**Background**

We survey sewers and build our own field equipment. Our crews need a tethered crawler that carries a camera through pipes too small to enter, and films joints, cracks and laterals all the way round.

**Goals**

- Run in round pipes of 250 to 600 mm bore, and bring the lens to the pipe's axis in bores of 300 to 600 mm.
- Raise the camera remotely from lowest to highest in 20 s or less. It must stay up if power fails.
- Turn the view about the pipe's axis without end, one turn in 8 s or less, and look at least 105° to each side of ahead.
- Drive at 0.25 m/s, steer, and pull 50 N of tether.
- Let the lift and camera be removed without opening the crawler's main dry space.
- Warn the operator of a leak before the electronics get wet.
- Let crews find it from the street with their 512 Hz receivers.

**Constraints**

- 60 a year.
- 16 kg at most, so that one person can carry it; lowered on a sling.
- Existing 100 m tether: 48 V, 3.4 ohm there and back, RS-485 and video, M24 x 1.5 panel socket. Its strength member ends in a shackle with an 8 mm pin.
- 95 W at the crawler in normal running.
- Stuck crawlers are hauled back with 2.2 kN.
- The raised camera may meet the pipe's crown. It must withstand 150 N and never press harder.
- IP68, in sewage and grit, −10 to 45 °C. The crawler's body must hold gas at 1 bar, the camera head at 0.5 bar.
- Our shop has CNC mills and lathes, sheet metal, welding, printing and an electronics bench. Suppliers cast, mould, forge, cut gears, coat metal and populate boards.

# The design

**What the pipe dictates**

I measure heights from the bottom of the wheels. Wheels of 135 mm over their studs touch the pipe about 70 mm off centre, so its axis lies at √(R² − 70²): 104 mm in a 250 pipe, 133 in a 300 and 292 in a 600. The lens therefore has to travel from 133 or lower to 292 or higher. In the 250 pipe everything must fold below a crown at 229.

The other load cases are 2.2 kN at the tail, 150 N on the raised head, and gas at 1 bar in the body and 0.5 bar in the head.

**Choosing the layout**

| Choice | Taken | Alternative, and why it loses |
|---|---|---|
| Lift | Two arms a side, a parallelogram | A one-stage column needs 160 mm of stroke, but only 121 mm lies between deck and crown. A single swinging arm tilts the camera by 37° over the travel |
| Drive | One motor a side, chain to the rear wheel | Two such motors in line overlap by 23.5 mm between the axles. One motor for both sides can't steer |
| Motor position | Lengthwise, with a bevel pair | The motor is 110 mm long; the body is 82 mm wide inside |
| Endless rotation | Slip ring in a hollow spindle | A wound cable has to be unwound |

**Getting the head up from flat**

The arms are 348 mm long and swing from 7 to 44° above level, which takes the lens from 123 to 321. A strut of 137 mm and a screw actuator meet at a knee, from which two links push the rear arms up.

Folded, strut and actuator lie almost in line: 137.3 + 182.1 − 317.0 leaves 2.4 mm before dead centre. The actuator's pivot sits 13 mm below its rod, so the knee stays above the line while the actuator clears the deck. The lens then rises 10.7 mm per millimetre of rod. Carrier, head and the arms' share weigh about 30 N by estimate, so the rod needs about 320 N.

The Tr10x2 screw has a lead angle of 4°, against a friction angle of about 8.5°. It locks itself and needs no brake.

With 150 N at the fork's tip, 184 mm ahead of the rear arms' pivots, and the arms at least 21.8 mm apart, each front arm carries up to 150 × 184 / 21.8 / 2 = 630 N. A 19 x 10 mm aluminium bar of this length buckles at about 9 kN.

**Torque and force, axis by axis**

| Axis | What the drive gives | What it needs |
|---|---|---|
| Wheels, a side | 3 N m × 30/20 × 0.93 = 4.2 N m, or 62 N at the tread | 25 N |
| Lift | 2π × 0.8 N m / 2 mm × 0.32 = 800 N | 320 N, folded |
| Rotation | 0.3 N m × 62/28 × 0.9 = 0.6 N m | about 0.3 N m of seal drag, assumed |
| Pan | 0.06 N m × 85/17 × 0.9 = 0.27 N m | about 0.15 N m, assumed |

The bevel pinion runs in its own needle and ball bearings, so the wheel gearbox gives torque only. Rotation and pan each have a friction clutch, which saves their small teeth when the head hits something. Sensors on the head side of the clutches restore the true angles after a slip.

**Keeping sewage out**

The body splits lengthwise, so each side is wired and run while it lies open. Gas at 1 bar on the area inside the seam cord, 374 x 65 mm, pushes with 2.4 kN, or 150 N on each of 16 M4 screws.

Each axle has its bearings and a two-lip pressure seal in a cartridge that is screwed on from outside. Pressure sensors in body and head report a falling gas charge.

The haul load goes into a separate eye. Beside its hole it has 2 × 4.25 × 12 = 102 mm² of metal, so 2.2 kN gives 22 MPa. Its foot, 12 x 7 mm, is bent by 1.1 kN at 7.5 mm, which gives 84 MPa against about 205 at yield. One M5 screw goes into each body half and carries 1.1 kN, against about 6 at yield.

**Pieces, materials and processes**

At 60 a year I machine nearly everything from plate, block and bar. Only the tyre gets a mould.

| Pieces | Material | Process, and what it asks of the shape |
|---|---|---|
| Body halves, arms, links, actuator housing, carrier, fork, pod | Aluminium 6061-T6 | Milled; pockets have rounded corners, and seats that must line up are bored in one set-up |
| Cartridges, hubs | Aluminium 6061-T6 | Turned; each cartridge's seats in one chucking |
| Axles, spindle, trunnions, rod, pivots | Stainless 316 | Turned; seal tracks ground and chromed, with a cone to lead the lip on |
| Lift gears and small pinions | Steel C45 | Turned and hobbed |
| Rotation and pan wheels | Brass C360 | Turned and hobbed; they also rub in the clutches |
| Tyres | Nitrile | Pressed between side plates and tread segments; the studs taper so they release |
| Chain guides | Acetal | Milled; the chain slides on them |
| Lamp covers | Polycarbonate | Milled and polished |
| Flingers, cable strip, pan motor plate | Stainless 316 and 304 | Cut from sheet |

I buy gear motors, bearings, seals, chain, sprockets, bevel gears, lead screw, slip ring, camera, sapphire window, converter, sonde and connectors.

**Power and cables**

The tether delivers 48 − 2.4 × 3.4 = 40 V in normal running and 32 V with every motor at its current limit. A converter that accepts 18 to 75 V makes 24 V from it.

Two 6 mm cables leave the tail housing through M12 plugs. One loops to the actuator. The other runs in a groove in the right rear arm, with a bow at each pivot, so folding doesn't pull it tight. The 512 Hz sonde sits outside the metal, on the left flank.

**Assembly and service**

1. Fit cartridges, drives and electronics in the open halves, then guards and chains.
2. Close the halves. Dowels lead them, and the connector across the seam mates by itself.
3. Add lug, lift base, actuator, strut, links and arms.
4. Build the head on the bench, hang it between the arms and plug in both cables.
5. Fit the wheels, fill body and head with gas, and test under water.

For service, the pivots and two plugs release lift and head; the body stays shut.

**Check against the brief**

- 250 to 600 mm bore: met. Folded in a 250 pipe, the head cable's bow comes nearest the wall, at about 14 mm.
- Lens on the axis, 300 to 600 mm: met, 123 to 321 against 133 to 292. In a 250 pipe it rides 19 mm high.
- Lift in 20 s: met, 62 mm at 3.7 mm/s is 17 s. Stays up without power: met by the screw.
- View: met, endless, about 7 s a turn and 120° each way.
- 0.25 m/s: met, 0.28 at 40 rpm. Steering: by skidding, to be tested, as the wheelbase is twice the track.
- 50 N of pull: the motors give 124 N; grip to be tested, as it needs a friction of 0.41.
- Lift and head off with the body shut: met.
- Leak warning: missed in part. The actuator is sealed but has no pressure sensor. Before release it needs a leak probe, read through the lift cable and tested at each tilt to warn before the electronics get wet. Its place has to be worked out: the motor fills one of the housing's three bores, and water can stand 5.5 mm deep there before it runs over to the next.
- 512 Hz location: sonde fitted; range to be tested.
- 60 a year: met, with one mould.
- 16 kg: 12.5 kg by estimate; to be weighed.
- Sling: missed. One leg hooks on the bar behind the lift and one on the spacer between the upper links. The front leg pulls on the folded lift, so jerks are to be tested. Folded, the crawler is about 640 mm long, so it must be tipped through a 600 mm manhole. As tipping can hang everything on one leg, and a crawler could drop on someone, the front leg must move to a fixed point on the body, ahead of the centre of gravity and clear of the folded lift, before release; each leg is to be tested with the full weight and a jerk. The point's place has to be worked out: folded, the strut lies over the middle of the front deck, the arms run along both edges, and the head cable's bow hangs between them on the right.
- Tether: met for the M24 socket and the 8 mm pin, which has an 8.5 mm eye. The eye is 12 mm thick; the width between the shackle's jaws is still to be asked of you.
- 95 W: to be tested. The sum is 84 W on the 24 V rail and about 95 W with converter loss, which leaves no margin. The controller must therefore keep lift and wheels from running together, which saves 0.7 A × 24 V = 17 W.
- 2.2 kN haul: met at the eye, but missed by sum with the whole pull on one jammed wheel. The tread lies 27.5 mm outside the inner bearing and the pair is 10.5 mm apart, so the outer one carries 2.2 × 27.5 / 10.5 = 5.8 kN, against a static rating of 2.55 kN, and dents. The inner one carries 5.8 − 2.2 = 3.6 kN, against 2.24 kN, and dents too. Before release the cartridges need stronger bearings, further apart, tested under that pull. The bevel wheels leave room only outward, inside the rims, so axles and hubs must change too.
- 150 N at the crown: the front arms hold it by sum; rear arms, spindle, pivots and actuator are to be tested. Never pressing harder is missed by sum. The lift's current limit follows its position, but 0.2 A at the top gives 800 × 0.2 / 0.7 = 229 N at the rod. The lens rises 0.9 mm per millimetre of rod there, so the head presses with 229 / 0.9 − 30 = 224 N. That limit must drop to about 0.14 A, and the force is to be tested at each height.
- IP68, both gas pressures and −10 to 45 °C: to be tested.

The model doesn't have the changes needed before release yet: its lift's limit is still 0.2 A at the top, nothing keeps lift and wheels from running together, its actuator still lacks the leak probe, its front sling leg still hooks on the spacer between the upper links, and its wheel cartridges, axles and hubs are still those with the weak bearings.

Other weak spots: half a millimetre past the lower limit, the clevis lands on the actuator's front plate, so the position sensor must be set with care. The wheels have no brake; only friction in the gearing holds them, and shorted windings just slow them. Whether that holds the crawler on a sewer's slope is to be tested; if not, the motors need brakes.

design.py (build123d, millimetres) builds the pieces and their assembly, and ends with product, the parts list, where each made piece names the folder of its shop programs. Its other words: bodies: what moves as one, the first standing still; joins: how the copies of a body hold; joints: a tree, each at 0 in the pose drawn; loops: pins that close a linkage; couples: gears, screws, belts and cables; rolls: how it runs on the floor; cables: drawn only; order: each copy with the way it comes from, and how far; show: about six seconds of the product at work; along: threaded on before the wire is fixed; yearly: how many are made in a year; spec: the ratings, loads, sizes and flows of such a product; drives: what moves each axis; tools: tool points with their payload; unit: two parts of one bought reducer or screw. Part 1 of 5:

FILE: design.py
"""Sewer inspection crawler: skid-steered hull, knee lift, pan-and-rotate camera head."""
import functools
import math

from build123d import *


SIDES = (1, -1)  # right (+x), left
PITCH = {1.6: 0.35, 2: 0.4, 2.5: 0.45, 3: 0.5, 4: 0.7, 5: 0.8, 6: 1}
CLEAR = {1.6: 1.8, 2: 2.4, 2.5: 2.9, 3: 3.4, 4: 4.5, 5: 5.5, 6: 6.6}
LEAD = 0.5  # lead-in of bores and shaft ends
TIGHT = 0.01  # k5 shafts and N7 bores under bearing rings
SLIDE = 0.02  # of a dowel in the piece that comes off it
CHROME_UM, TRACK_UNDER, NOSE_ANGLE = 20, 0.08, 25  # a seal's track is ground under size, and is 0.04 under when chromed; a cone leads the lips on
SEAL_D, SEAL_GROOVE_W, SEAL_GROOVE_DEPTH = 1.5, 2, 1.2  # O-rings under covers, which seat metal to metal
LAMP_SEAL_D, LAMP_GLAND_W, LAMP_GLAND_L = 1, 0.8, 1.4  # O-rings round the lamp covers' spigots
LAMP_LEAD_L, LAMP_LEAD_ANGLE, LAMP_LEAD_R = 0.7, 20, 0.3  # ISO 3601-2 lead-in on those spigots: 0.25 a side, for a squeeze of 0.2
CABLE_D, GLAND_D, GLAND_PITCH, GLAND_THREAD_L, GLAND_H = 6, 12, 1.5, 6, 19  # cordsets of 12 x 0.14 mm2 in PUR, and their M12 glands

# Hull
HULL_X, NOSE_Y, DECK_Z, BELLY_Z = 53, -54, 108, 22
TAIL_Y = 340
BELLY_R, DECK_R = 40, 6
HULL_WALL, DECK_WALL, BAY_X, BAY_R = 13, 14, 41, 10.5
CORD_D, CORD_OFFSET, GROOVE_W, GROOVE_DEPTH = 2, 2.75, 2.7, 1.5
SEAM_INSET, SEAM_FIRST, SEAM_PITCH, SEAM_HEAD_X = 5.5, -2, 56, 32
SEAM_SCREWS = [(SEAM_FIRST + k * SEAM_PITCH, z) for k in range(6) for z in (BELLY_Z + SEAM_INSET, DECK_Z - SEAM_INSET)] + [
    (y, z) for y in (NOSE_Y + SEAM_INSET, TAIL_Y - SEAM_INSET) for z in (BELLY_Z + BELLY_R, DECK_Z - SEAM_INSET)]
DOWELS, DOWEL_DEPTH = [(NOSE_Y + 5, 82), (TAIL_Y - 5, 82)], 8
PEG_L, PEG_IN, SMALL_PEG_L, SMALL_PEG_IN = 10, 6, 6, 3.2  # dowels 4 and 3, and how far they are pressed in
STUD_Y, STUD_Z, STUD_CROWN_R = 136, 87, 4
FILL_X, FILL_Y, FILL_CAP_T, FILL_FLATS_T = 37, 236, 3.3, 2  # open while the hull is flushed with dry gas
BONDED_SEAT_D, FILL_SEAT_DEPTH = 14.5, 0.8  # the spot face centres an M8 bonded seal
VALVE_X = 33  # the hull is filled at its tail face
EYE_X, EYE_Z, EYE_FOOT, EYE_Y, EYE_R = 16, 74, 7, 18, 8.5
TAIL_FRONT, TAIL_Z, TAIL_R, TAIL_FOOT_X, TAIL_FOOT_T = 306, 142, 20, 32, 5
TAIL_SCREWS = [(s * 26, y) for s in SIDES for y in (311, 324)]
TAIL_ROOM_Y, TAIL_SOCKET_X, TAIL_SOCKET_Y, PLUG_RISE, PLUG_TURN, PLUG_ARM = 310, 17.5, 320, (55, 150), 19.5, 28
TAIL_WAY, WAY_D, WAY_SLANT, WAY_L, WAY_SEAL_D = (12.5, 318.5), 13, 25, (21, 31), 20.5  # the looms' plugs pass it end on
WAY_SPOT_D, WAY_SPOT_DEPTH = 15, 3.8  # a spot face square to the way starts its drill
MAIN_BOARD_Y, MAIN_BOARD_Z, MAIN_BOARD_L, MAIN_BOARD_W = 214, 64.5, 108, 54
MAIN_BOARD_HOLES = [(a * 50, b * 23) for a in SIDES for b in SIDES]
POSTS = [(MAIN_BOARD_Y + a, MAIN_BOARD_Z + b) for a, b in MAIN_BOARD_HOLES]  # they carry the chain guards too
MAIN_PLUGS = {"tether": (-46, 0), "head": (-30, 21), "lift": (-3, 21), "right motor": (27, 21), "left motor": (27, -21), "sonde": (12, -21),
              "converter": (-35.5, -21.5), "brake": (-7.5, 3)}
BOARD_T, STANDOFF_L = 1.6, 6
CONVERTER_Y, CONVERTER_EARS = 216, 40  # the left wall cools it
BRAKE_AT, BRAKE_T = (314, 66), 5  # the right wall cools the brake resistor
SONDE_Y, SONDE_Z, SONDE_EARS, SONDE_WAY_D = 162, 55, 40, 10  # outside the metal, on the left flank between the wheels

# Wheels and their drive
AXLE_Z, CHAIN_PITCH, SPROCKET_TEETH, CHAIN_X = 67.5, 6.35, 20, 6
WHEELBASE, CHAIN_RUN, CHAIN_PLATE = 285.5, 45, 3  # pitches from sprocket to sprocket; half a plate's height
SPROCKET_R = CHAIN_PITCH / 2 / math.sin(math.pi / SPROCKET_TEETH)
MOTOR_X, MOTOR_Y, MOTOR_PCD = 21.5, 44, 28
BEVEL_M, BEVEL_PINION, BEVEL_WHEEL, BEVEL_FACE = 1.25, 20, 30, 6.5
BRACKET_T, BRACKET_EAR_Z, BRACKET_DOWEL_Z, BRACKET_EAR_T, BRACKET_GRIP = 21, 22, 14, 9, 8.5
BRACKET_PILOT, PINION_WASHER_T = 3, 1.5  # the pinion runs in an HK1210 and a 6801, so the gearbox gives torque only
CARTRIDGE_D, CARTRIDGE_PCD, CARTRIDGE_FLANGE_X = 36, 46, 56.5
GUARD_Y, GUARD_T, GUARD_PLAY, GUARD_NOTCH, POST_L, SHROUD_D, SHROUD_L = 158, 4, 0.1, (308, 85), (18, 25), 26, 25
GUARD_X = (BAY_X - STANDOFF_L - BOARD_T - POST_L[0] - GUARD_T, BAY_X - POST_L[1] - GUARD_T)  # the faces towards the chains: right, left
GUIDE_Y, GUIDE_H, GUIDE_T, GUIDE_RAMP_Y, GUIDE_RAMP, GUIDE_CHANNEL = (45, 196), 33.8, 11, 180, 30, (28.6, 2, 9)
SEAM_PLUG_Y, SEAM_PLUG_EARS, SEAM_PLUG_SEAT, SEAM_FLANGE_T = 177, 12.5, 7.6, 0.9  # D-sub, shell E
ROLLER_Y, ROLLER_D, ROLLER_LIFT, ROLLER_TOP_Z = 220, 12, 5.3, 64.5  # set on a new chain; at its top it takes up 12 mm, 1.7 % of wear
AXLE_BEARINGS_X, AXLE_CLIP_X, AXLE_SEAL_X = (39, 49.5), 56.5, 58  # 6902 inside, 6903 outside
SPROCKET_X, BEVEL_X, SHOULDER_X, FLINGER_X, HUB_X, HUB_FACE_X, WHEEL_WASHER_T = 4.5, 20, 37, 67, 68, 78.5, 2.5
KEYS_X, KEY_L, KEY_FLOOR, KEYWAY_TOP = (13, 29.5, 73.2), 10, 3.5, 7.8  # DIN 6885, 4 x 4 on 12
RIM_D, RIM_BORE, RIM_X, RIM_FLANGE_D, RIM_FLANGE_X, RIM_FACE_X, DISH_X = 100, 88, 56.5, 105, 78.5, 81, 73
RIM_STEP_D, RIM_STEP, DISH_R = 93, 2.5, 3
TREAD = [(62, 56.5), (66.5, 64.5), (66.5, 65.5), (62.9, 73.5), (55.4, 80.5)]  # radius and x along the crown
STUDS, STUD_TAPER = 40, 1.3  # on the diameter, so that the studs leave the mould
STUD_ROWS = [(0, 7.6, 1.2, 0.5), (2, 7.5, 2, 0), (3, 7.4, 1.8, 0.5)]  # facet, foot diameter, height, stagger

# Lift: pivots as (y, z)
FRONT_ARM_FOOT, REAR_ARM_FOOT, REAR_ARM_TOP = (256, 119), (272, 139), (12, 371)
STRUT_FOOT, KNEE, ACTUATOR_FOOT = (-44, 118), (57, 211), (273, 116)
FRONT_ARM_TOP = tuple(f + t - r for f, t, r in zip(FRONT_ARM_FOOT, REAR_ARM_TOP, REAR_ARM_FOOT))
ARM_L, STRUT_L = math.dist(REAR_ARM_FOOT, REAR_ARM_TOP), math.dist(STRUT_FOOT, KNEE)
CROSS_S = 32  # from the rear arm's top pivot
CROSS = tuple(t + (f - t) * CROSS_S / ARM_L for t, f in zip(REAR_ARM_TOP, REAR_ARM_FOOT))
LINK_L = math.dist(KNEE, CROSS)
ARM_W, ARM_T, ARM_X, STRUT_W, STRUT_T, LINK_W, LINK_T, LINK_X, EDGE_R = 19, 10, 43.6, 15, 12, 20, 11, 13, 1.5
CHEEK_X = 42.5  # faces of the carrier and the lift base: a bush flange and 0.1 of play inside the arms
PIN_D, BUSH_D, SPIGOT_D, HEAD_D, HEAD_SEAT_D, HEAD_T, SLOT_W = 7.96, 10, 5.98, 12, 12.5, 2, 1.5
PILOT_D, PILOT_DEPTH, CROSS_D, CROSS_SEAT_D, CROSS_BUSH_D, BAR_SEAT_D = 8, 3, 9.96, 8, 12, 6.05
CABLE_GROOVE, CABLE_GROOVE_W, STRIP_SPAN, STRIP_T = (130, 290), CABLE_D + 0.5, (170, 256), 1
STRIP_SCREWS, ARM_SCREW, REAR_ARM_SCREW = [(178, 6), (250, -6)], (180, 5.5), (300, 5.5)
LUG_X, LUG_T, LUG_END, LUG_SCREWS = 6.5, 11, -10, (-27.5, -17)
LUG_WEB_Y, LUG_WEB_T, LUG_DOWEL, BASE_DOWEL = -30, 3, (12, -37), (10, 297)
BAR = (287, 159)  # one leg of the lowering sling hooks on here, the other on the link spacer: folded, the weight hangs between them
BASE_Y, BASE_END, BASE_T, BASE_CHEEK_X, BASE_WINDOW = 254, 304, 5, 30, (15.5, 284)
BASE_SCREWS = [(s * x, y) for s in SIDES for x, y in ((10, 263), (22, 289))]
STROKE = (-54, 8)  # 0.5 past its lower end the clevis lands on the front plate, 1.9 short of dead centre and with the barrel 2.7 clear of the deck

# Actuator: z runs along the rod. Its pivot lies under the rod, which keeps the folded knee away from dead centre
ACTUATOR_L, CAP_DROP, CAP_LUG_R = 224.5, 13, 7
CAP_PIVOT = (-CAP_DROP, ACTUATOR_L - math.sqrt(math.dist(ACTUATOR_FOOT, KNEE) ** 2 - CAP_DROP ** 2))
BARREL_W, BARREL_H, BARREL_END, FRONT_PLATE_T = 84, 40, 149, 6
BARREL_BEVEL, BARREL_PITS, PIT_D, PIT_DEPTH = [(21, -BARREL_H / 2), (37, -14.5)], (80, 124), 3, 1.5
CAP_Z, CAP_FLOOR, GEAR_PLATE_Z, GEAR_PLATE_T, BARREL_FLOOR, ROD_BUSH_Z = 17, 25, 39.5, 8, 135, 136
ROD_SEAL_D, ROD_SEAL_DEPTH, PLATE_SPIGOT_L, WIPER_DEPTH = 22, 7, 1, 4.5  # U-cup 14 x 22 x 5 in a groove of 6, and wiper 14 x 22 x 3/4
BARREL_Z = LIFT_MOTOR_Z = GEAR_PLATE_Z + GEAR_PLATE_T
LIFT_M, LIFT_TEETH, LIFT_SET_Z, LIFT_MOTOR_PCD, SCREW_LEAD = 1, 24, 35.5, 22, 2
THRUST_T, LIFT_GEAR_W, SCREW_END_Z, SCREW_TIP_Z, SCREW_BEARING_SINK = 7, 6, 19, 128, 0.5
LIFT_GEAR_Z = (GEAR_PLATE_Z - THRUST_T - LIFT_GEAR_W, GEAR_PLATE_Z - THRUST_T)
LIFT_MOTOR_X = LIFT_M * LIFT_TEETH
BARREL_SCREWS = [(a * 11, b * 14) for a in SIDES for b in SIDES]
CAP_LUG_X, CAP_GLAND_AT, CAP_PLUG_AT, LIFT_WAY_X = (16.4, 28.9), (-21, 7), (-26, -7), -27
LEAD_WAY, LEAD_WAY_D, LEAD_WAY_END = (17.5, 13), 7, 130  # the motor's leads come back beside it
TROUGH, TROUGH_W, TROUGH_DEPTH = [(17.3, 13.8), (13.5, 9.2), (8, 9.2), (0, 12.5), (-8, 9.2), (-21, 9.2)], 3.2, 3.5  # and cross below the nut's travel
SENSOR_X, SENSOR_SCREW_Y = -15.5, 0
ROD_D, ROD_L, ROD_END, CLEVIS_X, CLEVIS_BASE, CLEVIS_R = 14, 92, ACTUATOR_L - 13, (6.25, 12.75), (15, 9), 9.5
ROD_FLATS, ROD_FLATS_L = 11, 2.5  # in the clevis's slot they keep rod and nut from turning
NUT_Z = ROD_END - ROD_L - 10

# Carrier and head rotation
HEAD_Y, HEAD_Z, ROLL = -6, 313, -9
CARRIER_FRONT, CARRIER_BACK, CARRIER_BOTTOM, CARRIER_STEP, CARRIER_TOP, CARRIER_R = -6, 28, 286, 363, 381, 20
NECK_D, NECK_Y = 56, -39.5
COVER_T, GEAR_FLOOR_Y, GEAR_ROOM_D, BRIDGE_Y, BRIDGE_T, BRIDGE_GRIP, BRIDGE_BOSS_D = 4.5, -2, 40, 10.5, 9.5, 6, 28
COVER_Y = CARRIER_BACK - COVER_T
ROLL_M, ROLL_PINION, ROLL_WHEEL, ROLL_TEETH_Y, ROLL_PINION_W = 0.7, 28, 62, 13, 4
ROLL_MOTOR_D, ROLL_MOTOR_L, ROLL_MOTOR_PCD, ROLL_FLANGE_T, ROLL_WELL_D, NECK_RIDGE_R = 17, 47, 13, 2, 18, 13  # the motor lies over the spindle, in a ridge of the neck
ROLL_LEAD_WAY, ROLL_LEAD_D, ROLL_TROUGH_END, ROLL_TROUGH = (-10.5, 28), 7, (-19.5, 35.5), (5.5, 3.5)  # its leads come back beside it, and out under the bridge
ROLL_CENTRES, ROLL_TIP_D, ROLL_WELL_L = ROLL_M * (ROLL_PINION + ROLL_WHEEL) / 2, ROLL_M * (ROLL_WHEEL + 2), ROLL_MOTOR_L + 1
SPINDLE_BEARINGS_Y, SPINDLE_SEAL_Y, ROLL_NUT_Y, SPINDLE_SEAL_W, SLIP_RING_Y, SLIP_RING_PCD = (-24.5, -12), -35.4, 5.4, 7, 13.5, 17
COVER_SCREWS = [(s * x, z) for s in SIDES for x, z in ((22, -20), (36, -5), (33, 42))]
BRIDGE_SCREWS, BRIDGE_DOWELS, CARRIER_PLUG = [(s * 23, 18) for s in SIDES], [(s * 19.5, 26.5) for s in SIDES], (27.5, 28.3)
CARRIER_GLAND, CARRIER_VALVE = (32.6, 14), (-32, 14)
# The cables' slack: a bow at each end of the right rear arm, and a loop behind the tail. None closes under R19 as the lift folds
TOP_BOW = [(43.5, 128, -41), (40, 120, -27), (38, 118, -11), (36, 115, 5), (35, 108, 18), (34, 93, 25), (33, 78, 23), (33, 63, 17)]
FOOT_BOW = [(36, 298, 179), (35, 293, 193), (35, 283, 204), (35, 269, 205), (36, 256, 198), (37, 244, 189), (39, 230, 184), (43, 216, 189)]
LIFT_LOOP_R, LIFT_RUN = 20, [(-24.5, 338, 121), (-24.5, 318, 122)]

# Fork: z from the rotation axis
FORK_W, FORK_TIP, FORK_BACK, FORK_THROAT, FORK_GAP, FORK_Z, FORK_R = 58, -166, -40, -54, 20.5, 33.5, 5
FORK_CROWN, FORK_BEVEL, FORK_SEAT_Z = 42.5, 7.5, 35.1
FORK_BAY_W, FORK_BAY_Y, FORK_FLOOR, FORK_WAY_Y, FORK_WAY = 39, (-158, -45), 22.5, -49.3, (11, 6.4)
FORK_COVER_STEP_Y, FORK_CHANNEL_W, FORK_LEDGE = -48, 3.5, 28
FORK_SCREWS = [(s * 24.5, -156 + k * 31) for s in SIDES for k in range(4)]
FORK_LAMP_Z, FORK_LAMP_SCREW_X, FORK_LED_X, FORK_LAMP_DEPTH, FORK_LAMP_WIRE_X = 27, 19, 6, 5.2, 12
FORK_LENS, FORK_LENS_T, FORK_LAMP_ROOM = (46, 11, 4.5), 3.5, (30, 7.8, 2.1)
FORK_SPIGOT_L = LAMP_GLAND_L + LAMP_LEAD_L
SPINDLE_PCD = 33
PAN_Y, PAN_M, PAN_PINION, PAN_WHEEL, PAN_TEETH_Z = -109, 0.4, 17, 85, (37, 40)
PAN_PINION_Y = PAN_Y + PAN_M * (PAN_PINION + PAN_WHEEL) / 2 + 0.1  # opened for backlash
MITRE_M, MITRE_TEETH, MITRE_FACE, MITRE_FRONT, MITRE_BACK, MITRE_ROOM = 0.5, 30, 3, 5.8, 9.5, 17.2  # the pan motor lies along the arm
PAN_PLATE_W, PAN_PLATE_Y, PAN_PLATE_T, PAN_NOTCH_Y, PAN_BUSH_D, PAN_BUSH_L, PAN_BUSH_PROUD = 30, (-4, 13), 8, 4.2, 5.5, 8, 0.5  # y from the pinion's axis
PAN_PLATE_SCREWS, PAN_PLATE_DOWELS = [(s * 12, -0.7) for s in SIDES], [(s * 11.8, 4) for s in SIDES]
PAN_MOTOR_Z, MOTOR_PLATE_T, MOTOR_PLATE_SCREW_X = 32.6, 1.5, 11.8
PAN_BORE_D, PAN_SEAL_Z, PAN_SEAL_D, PAN_SEAL_W, PAN_BEARING_Z, PAN_BEARING_D = 11.2, 21.6, 14.1, 2.1, 25, 21 - TIGHT  # X-ring's groove and 6801's seat
PAN_STOP, STOP_R, STOP_W, STOP_FLOOR = 123, 13.5, 6, 30.5  # the stop saves the pod's leads in a knock
HEAD_BOARD_Y, HEAD_BOARD_W, HEAD_BOARD_L = -71, 37, 47
HEAD_BOARD_HOLES = [(a * 15.5, b * 20) for a in SIDES for b in SIDES]
HEAD_PLUGS = {"slip ring": (-6.5, 18.5), "pan": (6, 18.5), "pod": (-6.9, -19), "lamps": (8.1, -19.5)}
HEAD_PLUG_H = 7.3  # JST GH, mated; the pod's Pico-Clasp is no higher

# Pod: from the pan axis
POD_W, POD_H, POD_R, POD_FACE, POD_FLANGE, POD_SIDE = 96, 39, 12, -24, -13, 36
POD_SHOULDER, POD_BACK, POD_BACK_X, POD_COVER_T, CAMERA_LEDGE, CAMERA_EAR_X = 9, 30, 27, 3.5, 23, 16.5
POD_COVER_SCREWS = [(a * 23, b * 15.5) for a in SIDES for b in SIDES]
POD_LAMP_X, POD_LED_PITCH, POD_LAMP_DEPTH, POD_LENS_T, POD_LAMP_WIRE = 33.5, 9.5, 5.5, 2.8, (6.5, -4)
POD_LAMP_MOUTH, POD_LAMP_ROOM = (23, 33, 7), (20, 30, 5.5)
POD_LENS_RIM, POD_LAMP_LEDGE = 1, 2.3  # the O-ring lies between the cover's rim and a ledge, which the spigot's lead-in passes
POD_LAMP_SCREWS = [(-6.3, 10), (6.3, -10)]
POD_RESISTOR = (6, 4)
BEZEL_THREAD, BEZEL_THREAD_L, WINDOW_D, WINDOW_DEPTH, TANG_W, TANG_DEPTH, WIRE_SLOT_DEPTH = 33, 6, 30, 8.5, 7, 2.5, 2
SIDE_PLATE_Y, SIDE_PLATE_L, SIDE_PLATE_H, SIDE_PLATE_T, SIDE_SEAT, PLUG_Z, SIDE_SCREW_Z = -2, 22, 36, 10, 6, -6, 9.5
SIDE_PITS, SIDE_PIT_D = [(a * 15, b * 8) for a in SIDES for b in SIDES], 2.5

X, Y, Z = Vector(1, 0, 0), Vector(0, 1, 0), Vector(0, 0, 1)
DOWNWARD = (Align.CENTER, Align.CENTER, Align.MAX)
UPWARD = (Align.CENTER, Align.CENTER, Align.MIN)


def frame(origin, z, x=None):
    return Location(Plane(origin=origin, x_dir=x, z_dir=z))


def facing(normal, points):
    """Places on a face, z out of the metal."""
    return [frame(p, normal) for p in points]


def circle_of(pcd, count=4, start=45):
    return [(pcd / 2 * math.cos(a), pcd / 2 * math.sin(a)) for a in (math.radians(start + k * 360 / count) for k in range(count))]


def bore(places, d, depth, lead=0):
    with Locations(*places):
        Cylinder(d / 2, depth, align=DOWNWARD, mode=Mode.SUBTRACT)
        if lead:
            Cone(d / 2, d / 2 + lead, lead, align=DOWNWARD, mode=Mode.SUBTRACT)


def tap(places, d, depth, pitch=None):
    """A blind thread, with its tap drill two pitches deeper."""
    pitch = pitch or PITCH[d]
    bore(places, d, depth)
    bore(places, d - pitch, depth + 2 * pitch)


def countersink(places, d, depth):
    bore(places, CLEAR[d], depth, lead=(2.24 * d - CLEAR[d]) / 2 + 0.01)


def dowel_seats(normal, hole, slot, d, depth):
    """A reamed hole, and a slot that points at it."""
    bore(facing(normal, [hole]), d + SLIDE, depth)
    with BuildSketch(Plane(slot, Vector(slot) - Vector(hole), normal), mode=Mode.PRIVATE) as long_hole:
        SlotOverall(d + 1, d + SLIDE)
    extrude(long_hole.sketch, depth, dir=-normal, mode=Mode.SUBTRACT)


def corners(section):
    """A turned section's (diameter, z[, chamfer]) corners as (radius, z) points."""
    points, out = [Vector(c[0] / 2, c[1]) for c in section], []
    for k, (corner, p) in enumerate(zip(section, points)):
        ends = [p + (q - p).normalized() * corner[2] for q in (points[k - 1], points[(k + 1) % len(points)])] if len(corner) > 2 else [p]
        out += [(e.X, e.Y) for e in ends]
    return out


def turned(section):
    with BuildSketch(Plane.XZ, mode=Mode.PRIVATE) as half:
        with BuildLine():
            Polyline(*corners(section), close=True)
        make_face()
    return half.sketch


def ring(bore_d, d, z0, z1, chamfer=0):
    edge = (chamfer,) if chamfer else ()
    return [(bore_d, z0), (d, z0, *edge), (d, z1, *edge), (bore_d, z1)]


def nose_length(track_d, nose_d):
    """Of the cone that leads a seal on to its track."""
    return round((track_d - nose_d) / 2 / math.tan(math.radians(NOSE_ANGLE)), 1)


def mirrored(points):
    return points + [(-x, y) for x, y in reversed(points)]


def outline(points, radius=0):
    """A polygon, its corners rounded."""
    with BuildSketch(mode=Mode.PRIVATE) as sketch:
        with BuildLine():
            Polyline(*points, close=True)
        make_face()
        if radius:
            fillet(sketch.vertices(), radius)
    face = sketch.sketch.face()
    return face if face.normal_at().Z > 0 else -face


def rounded(width, height, radius, by=0):
    with BuildSketch(mode=Mode.PRIVATE) as sketch:
        RectangleRounded(width + 2 * by, height + 2 * by, radius + by)
    return sketch.sketch


def grown(shape, by):
    with BuildSketch(mode=Mode.PRIVATE) as sketch:
        add(shape)
        offset(amount=by)
    return sketch.sketch


def seal_groove(plane, path):
    """An O-ring's groove along a path, in a face that looks along the plane's normal."""
    band = grown(path, SEAL_GROOVE_W / 2) - grown(path, -SEAL_GROOVE_W / 2)
    extrude(plane * band, SEAL_GROOVE_DEPTH, dir=-plane.z_dir, mode=Mode.SUBTRACT)


def pivot_seat(places, depth):
    """M6 behind a bored pilot, so that a pivot screw's shank takes the bending."""
    bore(places, PILOT_D, PILOT_DEPTH)
    tap(places, 6, depth)


def flank(module, teeth, backlash):
    """Radius and half the tooth's angle along an involute flank of 20 degrees, from root to tip."""
    pitch_r, angle = module * teeth / 2, math.radians(20)
    base, root, tip = pitch_r * math.cos(angle), pitch_r - 1.25 * module, pitch_r + module
    involute = lambda a: math.tan(a) - a
    half = lambda r: (math.pi * module - backlash) / (4 * pitch_r) + involute(angle) - involute(math.acos(min(base / r, 1)))
    start = max(base, root + 0.3 * module)
    return [(r, half(r)) for r in (root, start, (start + tip) / 2, tip)]


def tooth_gaps(module, teeth, z):
    """The gaps of a spur gear that has a tooth on +x."""
    side = [Vector(r, 0).rotate(Axis.Z, 180 / teeth - math.degrees(a)) for r, a in flank(module, teeth, 0.16 * module)]
    other = [Vector(p.X, -p.Y) for p in side]
    with BuildSketch(mode=Mode.PRIVATE) as gap:
        with BuildLine():
            Polyline(other[1], other[0], side[0], side[1])
            ThreePointArc(*side[1:])
            Polyline(side[3], side[3] + X * module, other[3] + X * module, other[3])
            ThreePointArc(*other[1:])
        make_face()
    return [Pos(0, 0, z) * Rot(0, 0, (k + 0.5) * 360 / teeth) * gap.sketch.face() for k in range(teeth)]


def keyway(z0, z1):
    with Locations((0, 0, z0)):
        Box(KEYWAY_TOP, 4, z1 - z0, align=(Align.MIN, Align.CENTER, Align.MIN), mode=Mode.SUBTRACT)


def flat(across, z0, z1):
    """A flat on a shaft, facing +x."""
    with Locations((across, 0, z0)):
        Box(20, 20, z1 - z0, align=(Align.MIN, Align.CENTER, Align.MIN), mode=Mode.SUBTRACT)


def driver_slot(z, width=SLOT_W, depth=1):
    with Locations((0, 0, z)):
        Box(30, width, depth, align=DOWNWARD, mode=Mode.SUBTRACT)


# ---------------------------------------------------------------- hull

def bay_outline(grow=0):
    """The dry room's outline in y and z."""
    low, high = BELLY_Z + HULL_WALL - grow, DECK_Z - DECK_WALL + grow
    with BuildSketch(mode=Mode.PRIVATE) as bay:
        with Locations(((NOSE_Y + TAIL_Y) / 2, (low + high) / 2)):
            Rectangle(TAIL_Y - NOSE_Y - 2 * (HULL_WALL - grow), high - low)
        fillet(bay.vertices().group_by(Axis.Y)[0], BELLY_R - HULL_WALL + grow)
        fillet(bay.vertices().group_by(Axis.Y)[-1], BAY_R + grow)
    return bay.sketch


WAY_DOWN = -Z.rotate(Axis.Y, -WAY_SLANT)


def loom_way(length):
    """Slanted, so that the looms come out behind the chain guard; a negative length goes up from the deck."""
    along = WAY_DOWN * math.copysign(1, length)
    outside = facing(-along, [Vector(*TAIL_WAY, DECK_Z) - along * WAY_SPOT_DEPTH])
    bore(outside, WAY_SPOT_D, 2 * WAY_SPOT_DEPTH)
    bore(outside, WAY_D, abs(length) + WAY_SPOT_DEPTH)


def hull_half(side):
    out = X * side
    with BuildPart() as half:
        with BuildSketch(Plane.YZ) as flank_view:
            with Locations(((NOSE_Y + TAIL_Y) / 2, (BELLY_Z + DECK_Z) / 2)):
                Rectangle(TAIL_Y - NOSE_Y, DECK_Z - BELLY_Z)
            fillet(flank_view.vertices().group_by(Axis.Y)[0], BELLY_R)
        extrude(amount=side * HULL_X)
        fillet(half.edges().filter_by(Axis.Y).group_by(Axis.Z)[-1].sort_by(Axis((0, 0, 0), out))[-1], DECK_R)
        extrude(Plane.YZ * bay_outline(), side * BAY_X, mode=Mode.SUBTRACT)
        for y in (0, WHEELBASE):
            bore(facing(out, [(side * HULL_X, y, AXLE_Z)]), CARTRIDGE_D, HULL_X - BAY_X, lead=2 * LEAD)
            tap(facing(out, [(side * HULL_X, y + a, AXLE_Z + b) for a, b in circle_of(CARTRIDGE_PCD)]), 3, 7.5)
        tap(facing(out, [(side * HULL_X, STUD_Y, STUD_Z)]), 5, 7.8)
        tap(facing(-out, [(side * BAY_X, MOTOR_Y - BRACKET_T / 2, AXLE_Z + s * BRACKET_EAR_Z) for s in SIDES]), 4, 8.1)
        bore(facing(-out, [(side * BAY_X, MOTOR_Y - BRACKET_T / 2, AXLE_Z + s * BRACKET_DOWEL_Z) for s in SIDES]), 4, PEG_IN + 0.5)
        tap(facing(-out, [(side * BAY_X, y, z) for y, z in POSTS]), 3, 7)
        bore(facing(Z, [(side * x, y, DECK_Z) for x, y in (LUG_DOWEL, BASE_DOWEL)]), 4, PEG_IN + 0.5)
        tap(facing(Z, [(side * (LUG_X + LUG_T / 2), y, DECK_Z) for y in LUG_SCREWS]), 4, 7.5)
        tap(facing(Z, [(x, y, DECK_Z) for x, y in TAIL_SCREWS if x * side > 0]), 4, 8.1)
        tap(facing(Z, [(x, y, DECK_Z) for x, y in BASE_SCREWS if x * side > 0]), 5, 9.3)
        tap(facing(Y, [(side * EYE_X, TAIL_Y, EYE_Z)]), 5, 8.3)
        if side > 0:
            bore(facing(-out, [(0, y, z) for y, z in DOWELS]), 4, DOWEL_DEPTH, lead=0.3)
            extrude(Plane.YZ * (bay_outline(CORD_OFFSET + GROOVE_W / 2) - bay_outline(CORD_OFFSET - GROOVE_W / 2)), GROOVE_DEPTH, mode=Mode.SUBTRACT)
            tap(facing(-out, [(0, y, z) for y, z in SEAM_SCREWS]), 4, 9.2)
            bore(facing(Z, [(FILL_X, FILL_Y, DECK_Z)]), 8, DECK_WALL)  # M8 x 1
            bore(facing(Z, [(FILL_X, FILL_Y, DECK_Z)]), BONDED_SEAT_D, FILL_SEAT_DEPTH)
            tap(facing(-out, [(BAY_X, *BRAKE_AT)]), 3, 7)
            bore(facing(Y, [(VALVE_X, TAIL_Y, EYE_Z)]), 8, HULL_WALL)  # M8 x 1
            loom_way(WAY_L[0])
        else:
            dowel_seats(-out, (0, *DOWELS[0]), (0, *DOWELS[1]), 4, DOWEL_DEPTH)
            seam = facing(out, [(-HULL_X, y, z) for y, z in SEAM_SCREWS])
            bore(seam, CLEAR[4], HULL_X)
            bore(seam, 8, HULL_X - SEAM_HEAD_X)
            tap(facing(-out, [(-BAY_X, CONVERTER_Y + s * CONVERTER_EARS, AXLE_Z) for s in SIDES]), 3, 7)
            tap(facing(out, [(-HULL_X, SONDE_Y + s * SONDE_EARS, SONDE_Z) for s in SIDES]), 3, 7)
            bore(facing(out, [(-HULL_X, SONDE_Y, SONDE_Z)]), SONDE_WAY_D, HULL_X - BAY_X, lead=LEAD)
    return half.part


def make_right_hull():
    return hull_half(1)


def make_left_hull():
    return hull_half(-1)


CARTRIDGE_X = (37.5, FLINGER_X - 0.5)
CARTRIDGE_OUTSIDE = [(CARTRIDGE_D - 0.03, CARTRIDGE_X[0], 1), (CARTRIDGE_D - 0.03, 46), (33.6, 46), (33.6, 48), (CARTRIDGE_D - 0.03, 48), (CARTRIDGE_D - 0.03, HULL_X),
                     (54, HULL_X), (54, CARTRIDGE_FLANGE_X, LEAD), (35, CARTRIDGE_FLANGE_X), (35, CARTRIDGE_X[1], LEAD)]
CARTRIDGE_BORE, CARTRIDGE_GROOVE = 30, 31.4
CARTRIDGE_SECTION = [(25, CARTRIDGE_X[0]), *CARTRIDGE_OUTSIDE, (CARTRIDGE_BORE, CARTRIDGE_X[1], LEAD), (CARTRIDGE_BORE, AXLE_CLIP_X + 1.3), (CARTRIDGE_GROOVE, AXLE_CLIP_X + 1.3),
                     (CARTRIDGE_GROOVE, AXLE_CLIP_X), (CARTRIDGE_BORE, AXLE_CLIP_X), (CARTRIDGE_BORE, AXLE_BEARINGS_X[1] - 0.2), (28, AXLE_BEARINGS_X[1] - 0.2, LEAD), (28, AXLE_BEARINGS_X[0]),
                     (25, AXLE_BEARINGS_X[0])]  # seats for 6902, 6903, DIN 472 and a 17 x 30 seal


def make_cartridge():
    with BuildPart() as cartridge:
        revolve(turned(CARTRIDGE_SECTION))
        bore(facing(Z, [(x, y, CARTRIDGE_FLANGE_X) for x, y in circle_of(CARTRIDGE_PCD)]), CLEAR[3], CARTRIDGE_FLANGE_X - HULL_X)
    return cartridge.part


AXLE_END_X, AXLE_SEATS_D, AXLE_TRACK_D, AXLE_NOSE_D, WHEEL_BOLT_DEPTH = HUB_FACE_X - 0.5, (15 + TIGHT, 17 + TIGHT), 17 - TRACK_UNDER, 14.9, 14.3
AXLE_TRACK = [(AXLE_TRACK_D, AXLE_CLIP_X), (AXLE_TRACK_D, FLINGER_X - nose_length(AXLE_TRACK_D, AXLE_NOSE_D)), (AXLE_NOSE_D, FLINGER_X)]  # the 6903 slides over it
AXLE_SECTION = [(0, 1.5), (11.98, 1.5, LEAD), (11.98, SPROCKET_X - 1.1), (11.5, SPROCKET_X - 1.1), (11.5, SPROCKET_X), (11.98, SPROCKET_X),
                (11.98, SHOULDER_X), (AXLE_SEATS_D[0], SHOULDER_X, 0.3), (AXLE_SEATS_D[0], AXLE_BEARINGS_X[0] + 7), (19, AXLE_BEARINGS_X[0] + 7), (19, AXLE_BEARINGS_X[1]),
                (AXLE_SEATS_D[1], AXLE_BEARINGS_X[1]), (AXLE_SEATS_D[1], AXLE_CLIP_X - 0.2), *AXLE_TRACK, (11.98, FLINGER_X), (11.98, AXLE_END_X, LEAD), (0, AXLE_END_X)]


def make_axle():
    with BuildPart() as axle:
        revolve(turned(AXLE_SECTION))
        with BuildSketch(Plane.YZ.offset(KEY_FLOOR)):
            with Locations(*[(0, x) for x in KEYS_X[:2]]):
                SlotOverall(KEY_L, 4, rotation=90)
        extrude(amount=4, mode=Mode.SUBTRACT)
        with BuildSketch(Plane.YZ.offset(KEY_FLOOR), Plane.YZ.offset(-KEY_FLOOR - 5)):  # two square-ended keys drive the wheel; their slots run out
            with Locations((0, KEYS_X[2] + 1)):
                SlotCenterToCenter(KEY_L + 2, 4, rotation=90)
        extrude(amount=5, mode=Mode.SUBTRACT)
        tap(facing(Z, [(0, 0, AXLE_END_X)]), 5, WHEEL_BOLT_DEPTH)
    return axle.part


AXLE_SPACER_SECTION = ring(12.2, 16, BEVEL_X, SHOULDER_X, 0.3)


def make_axle_spacer():
    with BuildPart() as spacer:
        revolve(turned(AXLE_SPACER_SECTION))
    return spacer.part


def make_flinger():
    """It seats the hub, and keeps grit from the seal behind it."""
    with BuildPart() as flinger:
        with BuildSketch():
            Circle(17.5)
            Circle(6.1, mode=Mode.SUBTRACT)
        extrude(amount=HUB_X - FLINGER_X)
    return flinger.part


WHEEL_WASHER_SECTION = [(5.3, 0), (20, 0), (20, WHEEL_WASHER_T, LEAD), (5.3, WHEEL_WASHER_T)]


def make_wheel_washer():
    with BuildPart() as washer:
        revolve(turned(WHEEL_WASHER_SECTION))
    return washer.part


HUB_SECTION = [(12, HUB_X, 0.3), (RIM_BORE, HUB_X), (RIM_BORE, RIM_X + RIM_STEP, LEAD), (RIM_STEP_D, RIM_X + RIM_STEP), (RIM_STEP_D, RIM_X, LEAD), (RIM_D, RIM_X, 1),
               (RIM_D, RIM_FLANGE_X), (RIM_FLANGE_D, RIM_FLANGE_X), (RIM_FLANGE_D, RIM_FACE_X, LEAD), (RIM_BORE, RIM_FACE_X, 1), (RIM_BORE, HUB_FACE_X), (12, HUB_FACE_X)]


def make_hub():
    with BuildPart() as hub:
        revolve(turned(HUB_SECTION))
        with BuildSketch(Plane.XY.offset(DISH_X)):
            Circle(RIM_BORE / 2)
            Circle(12, mode=Mode.SUBTRACT)
        extrude(amount=HUB_FACE_X - DISH_X, mode=Mode.SUBTRACT)
        fillet(hub.edges().filter_by(GeomType.CIRCLE).filter_by_position(Axis.Z, DISH_X - 0.1, DISH_X + 0.1).sort_by(SortBy.RADIUS)[-1], DISH_R)
        with Locations((0, 0, HUB_X)):  # two keyways
            Box(2 * KEYWAY_TOP, 4, HUB_FACE_X - HUB_X, align=UPWARD, mode=Mode.SUBTRACT)
    return hub.part


def make_tyre():
    with BuildPart(mode=Mode.PRIVATE) as tyre:
        revolve(turned([(RIM_D, RIM_X), *[(2 * r, x) for r, x in TREAD], (RIM_FLANGE_D, TREAD[-1][1]), (RIM_FLANGE_D, RIM_FLANGE_X), (RIM_D, RIM_FLANGE_X)]))
        studs = []
        for facet, d, height, stagger in STUD_ROWS:
            a, b = (Vector(r, 0, x) for r, x in TREAD[facet:facet + 2])
            dimple = [(2, height), (0, height - 0.6)] if facet else [(0, height)]
            with BuildPart(mode=Mode.PRIVATE) as stud:
                revolve(turned([(0, -0.6), (d + 0.6 * STUD_TAPER, -0.6), (d - height * STUD_TAPER, height), *dimple]))
            seat = frame((a + b) / 2, Y.cross(b - a), Y)
            studs += [stud.part.moved(Rot(0, 0, (k + stagger) * 360 / STUDS) * seat) for k in range(STUDS)]
        add(studs)
    return tyre.part


def make_motor_bracket():
    """In the motor's frame: x up, y towards the side wall."""
    wall = BAY_X - MOTOR_X
    with BuildPart() as bracket:
        with BuildSketch() as plate:
            with Locations((0, (wall - 15) / 2)):
                RectangleRounded(30, wall + 15, 3)
            with Locations((0, wall - BRACKET_EAR_T / 2)):
                Rectangle(2 * BRACKET_EAR_Z + 8, BRACKET_EAR_T)
            fillet([v for v in plate.vertices() if abs(abs(v.X) - 15) + abs(v.Y - wall + BRACKET_EAR_T) < 0.01], 3.2)
        extrude(amount=BRACKET_T)
        motor_side = facing(-Z, [(0, 0, 0)])
        bore(motor_side, 22.1, BRACKET_PILOT, lead=LEAD)
        bore(motor_side, 21 - TIGHT, BRACKET_PILOT + 5)  # 6801
        bore(facing(Z, [(0, 0, BRACKET_T)]), NEEDLE_BEARING_OD - 2 * TIGHT, BRACKET_T, lead=0.3)  # HK1210
        heads = facing(Z, [(x, y, BRACKET_T) for x, y in circle_of(MOTOR_PCD)])
        bore(heads, CLEAR[3], BRACKET_T)
        bore(heads, 6, BRACKET_T - BRACKET_GRIP)
        bore(facing(Y, [(s * BRACKET_EAR_Z, wall, BRACKET_T / 2) for s in SIDES]), CLEAR[4], BRACKET_EAR_T)
        dowel_seats(Y, *[(s * BRACKET_DOWEL_Z, wall, BRACKET_T / 2) for s in SIDES], 4, PEG_L - PEG_IN + 0.5)
    return bracket.part


def make_chain_guard():
    """It walls the looms off from the chain and carries the tension roller. x and y are the hull's y and z; z leaves the right chain, and the posts seat on the plain face."""
    top = lambda points: facing(Z, [(*p, GUARD_T) for p in points])
    with BuildPart() as guard:
        with BuildSketch():
            add(bay_outline(-GUARD_PLAY))
            with Locations((GUARD_Y, 0)):
                Rectangle(TAIL_Y, DECK_Z, align=(Align.MIN, Align.MIN), mode=Mode.INTERSECT)
            with Locations(GUARD_NOTCH):
                RectangleRounded(40, 40, 5.2, align=(Align.MIN, Align.MIN), mode=Mode.SUBTRACT)
            with Locations((ROLLER_Y, ROLLER_TOP_Z + 7)):  # for a nut DIN 508, slot 5
                RectangleRounded(5.1, 60, 2.1, align=(Align.CENTER, Align.MAX), mode=Mode.SUBTRACT)
            with Locations((SEAM_PLUG_Y, AXLE_Z)):
                RectangleRounded(20, 11.5, 2.1, mode=Mode.SUBTRACT)
        extrude(amount=GUARD_T)
        bore(top([(WHEELBASE, AXLE_Z)]), SHROUD_D + 0.2, GUARD_T)
        bore(top([(SEAM_PLUG_Y + s * SEAM_PLUG_EARS, AXLE_Z) for s in SIDES]), 3, GUARD_T)  # M3
        countersink(facing(-Z, [(*p, 0) for p in POSTS]), 3, GUARD_T)
    return guard.part


def make_left_chain_guard():
    return mirror(make_chain_guard(), Plane.XY.offset(GUARD_T / 2))


def make_chain_guide():
    """It lies over the motor, and both runs of the chain slide on it. x is the hull's y; z leaves the guard."""
    (front, rear), (width, rim, web) = GUIDE_Y, GUIDE_CHANNEL
    side = [(front, GUIDE_H / 2 - 1), (front + 6, GUIDE_H / 2), (GUIDE_RAMP_Y, GUIDE_H / 2), (rear, GUIDE_H / 2 - (rear - GUIDE_RAMP_Y) * math.tan(math.radians(GUIDE_RAMP)))]
    with BuildPart() as guide:
        with BuildSketch() as plan:
            add(outline(side + [(x, -y) for x, y in reversed(side)]))
            fillet([v for v in plan.vertices() if abs(v.X - GUIDE_RAMP_Y) < 0.01], 20)
            fillet(plan.vertices().group_by(Axis.X)[-1], 3)
        extrude(amount=GUIDE_T)
        Box(GUARD_Y, 2 * GUIDE_H, rim, align=(Align.MIN, Align.CENTER, Align.MIN), mode=Mode.SUBTRACT)
        extrude(Pos(GUARD_Y / 2, 0) * rounded(GUARD_Y, width, 3.2), web, mode=Mode.SUBTRACT)
        extrude(Pos(SEAM_PLUG_Y, 0, SEAM_PLUG_SEAT) * rounded(33, 14, 3.2), GUIDE_T, mode=Mode.SUBTRACT)
        extrude(Pos(SEAM_PLUG_Y, 0) * rounded(20, 11.5, 3.2), GUIDE_T, mode=Mode.SUBTRACT)
        bore(facing(Z, [(SEAM_PLUG_Y + s * SEAM_PLUG_EARS, 0, GUIDE_T) for s in SIDES]), CLEAR[3], GUIDE_T)
    return guide.part


ROLLER_PIN_SECTION = [(0, -7), (4, -7, LEAD), (4, -1.4), (3, -1.4), (3, 0), (PIN_D, 0, 0.2), (PIN_D, 8.3), (11, 8.3), (11, 10, 0.3), (0, 10)]


def make_roller_pin():
    with BuildPart() as pin:
        revolve(turned(ROLLER_PIN_SECTION))
        driver_slot(ROLLER_PIN_SECTION[-1][1])
    return pin.part


STUD_SECTION = [(0, -6.5), (5, -6.5, LEAD), (5, -1.6), (3.8, -1.6), (3.8, 0), (12, 0), (12, 8), (20, 8, 1), (20, 16), (0, 16)]


def make_lowering_stud():
    with BuildPart() as stud:
        revolve(turned(STUD_SECTION))
        fillet(stud.edges().sort_by(Axis.Z)[-1], STUD_CROWN_R)
        driver_slot(16, 2, 2)
    return stud.part


FILL_CAP_SECTION = [(0, -8), (8, -8, 0.6), (8, -2), (6.5, -2), (6.5, 0), (14, 0), (14, FILL_CAP_T, 0.4), (0, FILL_CAP_T)]  # M8 x 1


def make_fill_cap():
    with BuildPart() as cap:
        revolve(turned(FILL_CAP_SECTION))
        with BuildSketch(Plane.XY.offset(FILL_CAP_T)):
            Circle(8)
            RegularPolygon(6, 6, major_radius=False, mode=Mode.SUBTRACT)
        extrude(amount=-FILL_FLATS_T, mode=Mode.SUBTRACT)
    return cap.part


def make_towing_eye():
    with BuildPart() as eye:
        with BuildSketch() as plan:
            with Locations((0, EYE_FOOT / 2)):
                Rectangle(2 * EYE_X + 12, EYE_FOOT)
            with Locations((0, EYE_Y / 2)):
                Rectangle(2 * EYE_R, EYE_Y)
            with Locations((0, EYE_Y)):
                Circle(EYE_R)
            fillet([v for v in plan.vertices() if abs(abs(v.X) - EYE_R) + abs(v.Y - EYE_FOOT) < 0.01], 2.1)
        extrude(amount=6, both=True)
        bore(facing(Z, [(0, EYE_Y, 6)]), 8.5, 12, lead=LEAD)
        bore(facing(Y, [(s * EYE_X, EYE_FOOT, 0) for s in SIDES]), CLEAR[5], EYE_FOOT)
    return eye.part


def make_tail_housing():
    with BuildPart() as tail:
        with BuildSketch(Plane.XZ.offset(-TAIL_Y)) as arch:
            with Locations((0, TAIL_Z)):
                Circle(TAIL_R)
            with Locations((0, DECK_Z)):
                Rectangle(2 * TAIL_R, TAIL_Z - DECK_Z, align=(Align.CENTER, Align.MIN))
                Rectangle(2 * TAIL_FOOT_X, TAIL_FOOT_T, align=(Align.CENTER, Align.MIN))
        extrude(amount=TAIL_Y - TAIL_FRONT)
        rear = facing(Y, [(0, TAIL_Y, TAIL_Z)])
        bore(rear, 24, 12)  # tether socket, M24 x 1.5
        bore(rear, 22.5, TAIL_Y - TAIL_ROOM_Y)
        for s in SIDES:  # sockets for the head and the lift, M16 x 1.5
            socket = facing(X * s, [(s * TAIL_R, TAIL_SOCKET_Y, TAIL_Z)])
            bore(socket, 20, TAIL_R - TAIL_SOCKET_X)
            bore(socket, 16, TAIL_R - 5)
        loom_way(-WAY_L[1])
        with BuildSketch(Plane.XY.offset(DECK_Z)):  # O-ring
            with Locations(TAIL_WAY):
                Circle((WAY_SEAL_D + SEAL_GROOVE_W) / 2)
                Circle((WAY_SEAL_D - SEAL_GROOVE_W) / 2, mode=Mode.SUBTRACT)
        extrude(amount=SEAL_GROOVE_DEPTH, mode=Mode.SUBTRACT)
        bore(facing(Z, [(x, y, DECK_Z + TAIL_FOOT_T) for x, y in TAIL_SCREWS]), CLEAR[4], TAIL_FOOT_T)
    return tail.part


# ---------------------------------------------------------------- lift

def make_front_lug():
    y, z = STRUT_FOOT
    with BuildPart() as lug:
        with BuildSketch(Plane.YZ) as side:
            add(outline([(NOSE_Y, DECK_Z), (LUG_END, DECK_Z), (LUG_END, z), (y + 10, z), (y + 10, z + 10), (NOSE_Y, z + 10)]))
            fillet(side.vertices().group_by(Axis.Y)[-1], 7)
            fillet(side.vertices().sort_by_distance((y + 10, z))[0], 2.1)
        extrude(amount=LUG_X + LUG_T, both=True)
        with Locations((0, y, DECK_Z + LUG_WEB_T)):  # a web under the strut keeps both eyes in line
            Box(2 * LUG_X, 100, 30, align=UPWARD, mode=Mode.SUBTRACT)
        extrude(Pos(0, LUG_WEB_Y - 20, DECK_Z) * rounded(2 * LUG_X, 40, 3.2), LUG_WEB_T, mode=Mode.SUBTRACT)
        for s in SIDES:
            eye = facing(X * s, [(s * (LUG_X + LUG_T), y, z)])
            bore(eye, 8, LUG_T)
            bore(eye, HEAD_SEAT_D, HEAD_T)
        heads = facing(Z, [(s * (LUG_X + LUG_T / 2), at, z) for s in SIDES for at in LUG_SCREWS])
        bore(heads, CLEAR[4], z - DECK_Z)
        bore(heads, 8, 4)
        dowel_seats(-Z, *[(s * LUG_DOWEL[0], LUG_DOWEL[1], DECK_Z) for s in SIDES], 4, PEG_L - PEG_IN + 0.5)
    return lug.part

def make_lift_base():
    with BuildPart() as base:
        with BuildSketch(Plane.YZ) as cheek:
            add(outline([(FRONT_ARM_FOOT[0] - 9, DECK_Z), (BASE_END, DECK_Z), (BASE_END, DECK_Z + 17), (BAR[0] + 6, BAR[1] + 7), (BAR[0] - 5, BAR[1] + 7), (FRONT_ARM_FOOT[0] - 9, FRONT_ARM_FOOT[1] + 3)]))
            fillet([v for v in cheek.vertices() if v.Y > DECK_Z + 1], 6)
        extrude(amount=CHEEK_X, both=True)
        with Locations((0, BASE_END, DECK_Z + BASE_T)):
            Box(2 * BASE_CHEEK_X, 200, 100, align=UPWARD, mode=Mode.SUBTRACT)
        x, y = BASE_WINDOW  # room for the actuator's lugs
        extrude(Pos(0, 0, DECK_Z) * outline(mirrored([(BASE_CHEEK_X, BASE_Y - 15), (BASE_CHEEK_X, y), (x, y), (x, BASE_Y)]), 3.2), BASE_T, mode=Mode.SUBTRACT)
        dowel_seats(-Z, *[(s * BASE_DOWEL[0], BASE_DOWEL[1], DECK_Z) for s in SIDES], 4, BASE_T)
        for s in SIDES:
            thick = CHEEK_X - BASE_CHEEK_X
            pivot_seat(facing(X * s, [(s * CHEEK_X, *p) for p in (FRONT_ARM_FOOT, REAR_ARM_FOOT)]), thick)
            pivot = facing(X * s, [(s * CHEEK_X, *ACTUATOR_FOOT)])
            bore(pivot, BUSH_D, thick)
            bore(pivot, HEAD_SEAT_D, thick - ARM_T + HEAD_T)
            bore(facing(X * s, [(s * CHEEK_X, *BAR)]), BAR_SEAT_D, thick, lead=0.3)
        bore(facing(Z, [(x, y, DECK_Z + BASE_T) for x, y in BASE_SCREWS]), CLEAR[5], BASE_T)
    return base.part


def link_bar(length, width, thick, bores, sunk=()):
    """A flat bar with round ends, from x = 0 along x, with reamed bores (x, diameter); sunk: where a screw's head lies flush in its +z face."""
    with BuildPart(mode=Mode.PRIVATE) as bar:
        with BuildSketch():
            with Locations((length / 2, 0)):
                SlotCenterToCenter(length, width)
        extrude(amount=thick / 2, both=True)
        fillet(bar.edges().filter_by(Axis.Z, reverse=True), EDGE_R)
        for x, d in bores:
            for s in SIDES:
                bore(facing(Z * s, [(x, 0, s * thick / 2)]), d, thick, lead=0.3)
        for x in sunk:
            bore(facing(Z, [(x, 0, thick / 2)]), HEAD_SEAT_D, HEAD_T)
    return bar.part


def make_front_arm():
    with BuildPart() as arm:
        add(link_bar(ARM_L, ARM_W, ARM_T, [(0, BUSH_D), (ARM_L, BUSH_D)], (0, ARM_L)))
        bore(facing(Z, [(*ARM_SCREW, ARM_T / 2)]), 3, ARM_T)  # M3
    return arm.part


def make_rear_arm():
    with BuildPart() as arm:
        add(link_bar(ARM_L, ARM_W, ARM_T, [(0, BUSH_D), (CROSS_S, CROSS_SEAT_D), (ARM_L, BUSH_D)], (0, CROSS_S, ARM_L)))
        with BuildSketch(Plane.XY.offset(-ARM_T / 2)):  # the head cable's groove
            with Locations((sum(CABLE_GROOVE) / 2, 0)):
                SlotOverall(CABLE_GROOVE[1] - CABLE_GROOVE[0], CABLE_GROOVE_W)
        extrude(amount=CABLE_GROOVE_W, mode=Mode.SUBTRACT)
        bore(facing(Z, [(x, y, ARM_T / 2) for x, y in (STRIP_SCREWS[0], REAR_ARM_SCREW)]), 3, ARM_T)  # M3
        tap(facing(-Z, [(*STRIP_SCREWS[1], -ARM_T / 2)]), 3, 6)
    return arm.part


def make_cable_strip():
    with BuildPart() as strip:
        with BuildSketch():
            with Locations((sum(STRIP_SPAN) / 2, 0)):
                RectangleRounded(STRIP_SPAN[1] - STRIP_SPAN[0], ARM_W, 3)
            with Locations(*STRIP_SCREWS):
                Circle(CLEAR[3] / 2, mode=Mode.SUBTRACT)
        extrude(amount=STRIP_T)
    return strip.part


def make_strut():
    with BuildPart() as strut:
        add(link_bar(STRUT_L, STRUT_W, STRUT_T, [(0, BUSH_D), (STRUT_L, BUSH_D)]))
    return strut.part


def make_upper_link():
    with BuildPart() as link:
        add(link_bar(LINK_L, LINK_W, LINK_T, [(0, 6), (LINK_L, CROSS_BUSH_D)], (0,)))
    return link.part


LINK_SPACER_SECTION = ring(10.2, 14, 1.1 - LINK_X, LINK_X - 1.1, 0.3)  # it shuts the links' bushes in


def make_link_spacer():
    with BuildPart() as spacer:
        revolve(turned(LINK_SPACER_SECTION))
    return spacer.part


PIVOT_SHOULDER, PIVOT_THREAD = ARM_T - HEAD_T + 1.2, (-PILOT_DEPTH - 2, -PILOT_DEPTH - 9)
PIVOT_SCREW_SECTION = [(0, PIVOT_THREAD[1]), (6, PIVOT_THREAD[1], 0.6), (6, PIVOT_THREAD[0]), (4.6, PIVOT_THREAD[0]), (4.6, -PILOT_DEPTH), (PIN_D, -PILOT_DEPTH, 0.2),
                       (PIN_D, PIVOT_SHOULDER), (HEAD_D, PIVOT_SHOULDER), (HEAD_D, PIVOT_SHOULDER + HEAD_T, LEAD), (0, PIVOT_SHOULDER + HEAD_T)]


def make_pivot_screw():
    with BuildPart() as screw:
        revolve(turned(PIVOT_SCREW_SECTION))
        driver_slot(PIVOT_SHOULDER + HEAD_T)
    return screw.part


END_SCREW_SECTION = [(0, -7), (4, -7, LEAD), (4, -1.4), (3, -1.4), (3, 0), (HEAD_D, 0), (HEAD_D, HEAD_T, LEAD), (0, HEAD_T)]


def make_end_screw():
    with BuildPart() as screw:
        revolve(turned(END_SCREW_SECTION))
        driver_slot(HEAD_T)
    return screw.part


def pin_section(shoulder, end, d=PIN_D, spigot=SPIGOT_D):
    """A pivot pin whose spigots stop just short of the heads' seats, so that the end screws clamp."""
    step = [(d, shoulder, 0.3), (spigot, shoulder), (spigot, end - 0.2, 0.3)] if shoulder else [(7.98, end - 0.05, LEAD)]
    half = [*step, (0, step[-1][1])]
    return [(c[0], -c[1], *c[2:]) for c in reversed(half)] + half


STRUT_PIN_SECTION, KNEE_PIN_SECTION = pin_section(0, LUG_X + LUG_T - HEAD_T), pin_section(LINK_X, LINK_X + LINK_T - HEAD_T)
CROSS_SHAFT_SECTION = pin_section(ARM_X, ARM_X + ARM_T - HEAD_T, CROSS_D, CROSS_SEAT_D - 0.02)


def pivot_pin(section):
    with BuildPart() as pin:
        revolve(turned(section))
        for s in SIDES:
            tap(facing(Z * s, [(0, 0, s * section[-1][1])]), 4, 8.2)
    return pin.part


def make_strut_pin():
    return pivot_pin(STRUT_PIN_SECTION)


def make_knee_pin():
    return pivot_pin(KNEE_PIN_SECTION)


def make_cross_shaft():
    return pivot_pin(CROSS_SHAFT_SECTION)


LOWERING_BAR_SECTION = ring(0, 6, -CHEEK_X + 1, CHEEK_X - 1, LEAD)


def make_lowering_bar():
    with BuildPart() as bar:
        revolve(turned(LOWERING_BAR_SECTION))
    return bar.part


# ---------------------------------------------------------------- actuator

def barrel_outline():
    w = BARREL_W / 2
    return outline(mirrored([*BARREL_BEVEL, (w, -4), (w, 4), *[(x, -y) for x, y in reversed(BARREL_BEVEL)]]), 9)


def actuator_seal_path():
    return grown(barrel_outline(), -1.9)


def barrel_room(side_d, middle_d):
    """Three bores side by side: sensor, screw, motor."""
    with BuildSketch(mode=Mode.PRIVATE) as room:
        Circle(middle_d / 2)
        with Locations(*[(s * LIFT_MOTOR_X, 0) for s in SIDES]):
            Circle(side_d / 2)
        Rectangle(2 * LIFT_MOTOR_X, 18)
    return room.sketch


def barrel_pits():
    """Places on the lower bevels."""
    a, b = (Vector(p) for p in BARREL_BEVEL)
    spot, out = a + (b - a) * 0.65, (b - a).cross(Z)
    return [frame((s * spot.X, spot.Y, z), (s * out.X, out.Y, 0)) for s in SIDES for z in BARREL_PITS]


def make_actuator_barrel():
    with BuildPart() as barrel:
        extrude(Plane.XY.offset(BARREL_Z) * barrel_outline(), BARREL_END - BARREL_Z)
        extrude(Plane.XY.offset(BARREL_Z) * barrel_room(29, 21), BARREL_FLOOR - BARREL_Z, mode=Mode.SUBTRACT)
        bore(facing(-Z, [(*LEAD_WAY, BARREL_Z)]), LEAD_WAY_D, LEAD_WAY_END - BARREL_Z)
        bore(barrel_pits(), PIT_D, PIT_DEPTH)
        nose = facing(Z, [(0, 0, BARREL_END)])
        bore(nose, ROD_D + 0.6, BARREL_END - BARREL_FLOOR)
        bore(nose, 16, BARREL_END - ROD_BUSH_Z)  # the bush lies between a shoulder and the seal
        bore(nose, ROD_SEAL_D, ROD_SEAL_DEPTH, lead=LEAD)
        tap(facing(Z, [(x, y, BARREL_END) for x, y in BARREL_SCREWS]), 4, 9.2)
        tap(facing(-Z, [(x, y, BARREL_Z) for x, y in BARREL_SCREWS]), 4, 10.2)
    return barrel.part


def make_actuator_front_plate():
    with BuildPart() as plate:
        extrude(barrel_outline(), FRONT_PLATE_T)
        Cylinder((ROD_SEAL_D - 0.05) / 2, PLATE_SPIGOT_L, align=DOWNWARD)  # it centres the wiper on the rod
        mouth = facing(Z, [(0, 0, FRONT_PLATE_T)])
        bore(mouth, ROD_D + 0.4, FRONT_PLATE_T + PLATE_SPIGOT_L)
        bore(mouth, ROD_SEAL_D, WIPER_DEPTH, lead=0.3)
        bore(facing(Z, [(x, y, FRONT_PLATE_T) for x, y in BARREL_SCREWS]), CLEAR[4], FRONT_PLATE_T)
    return plate.part
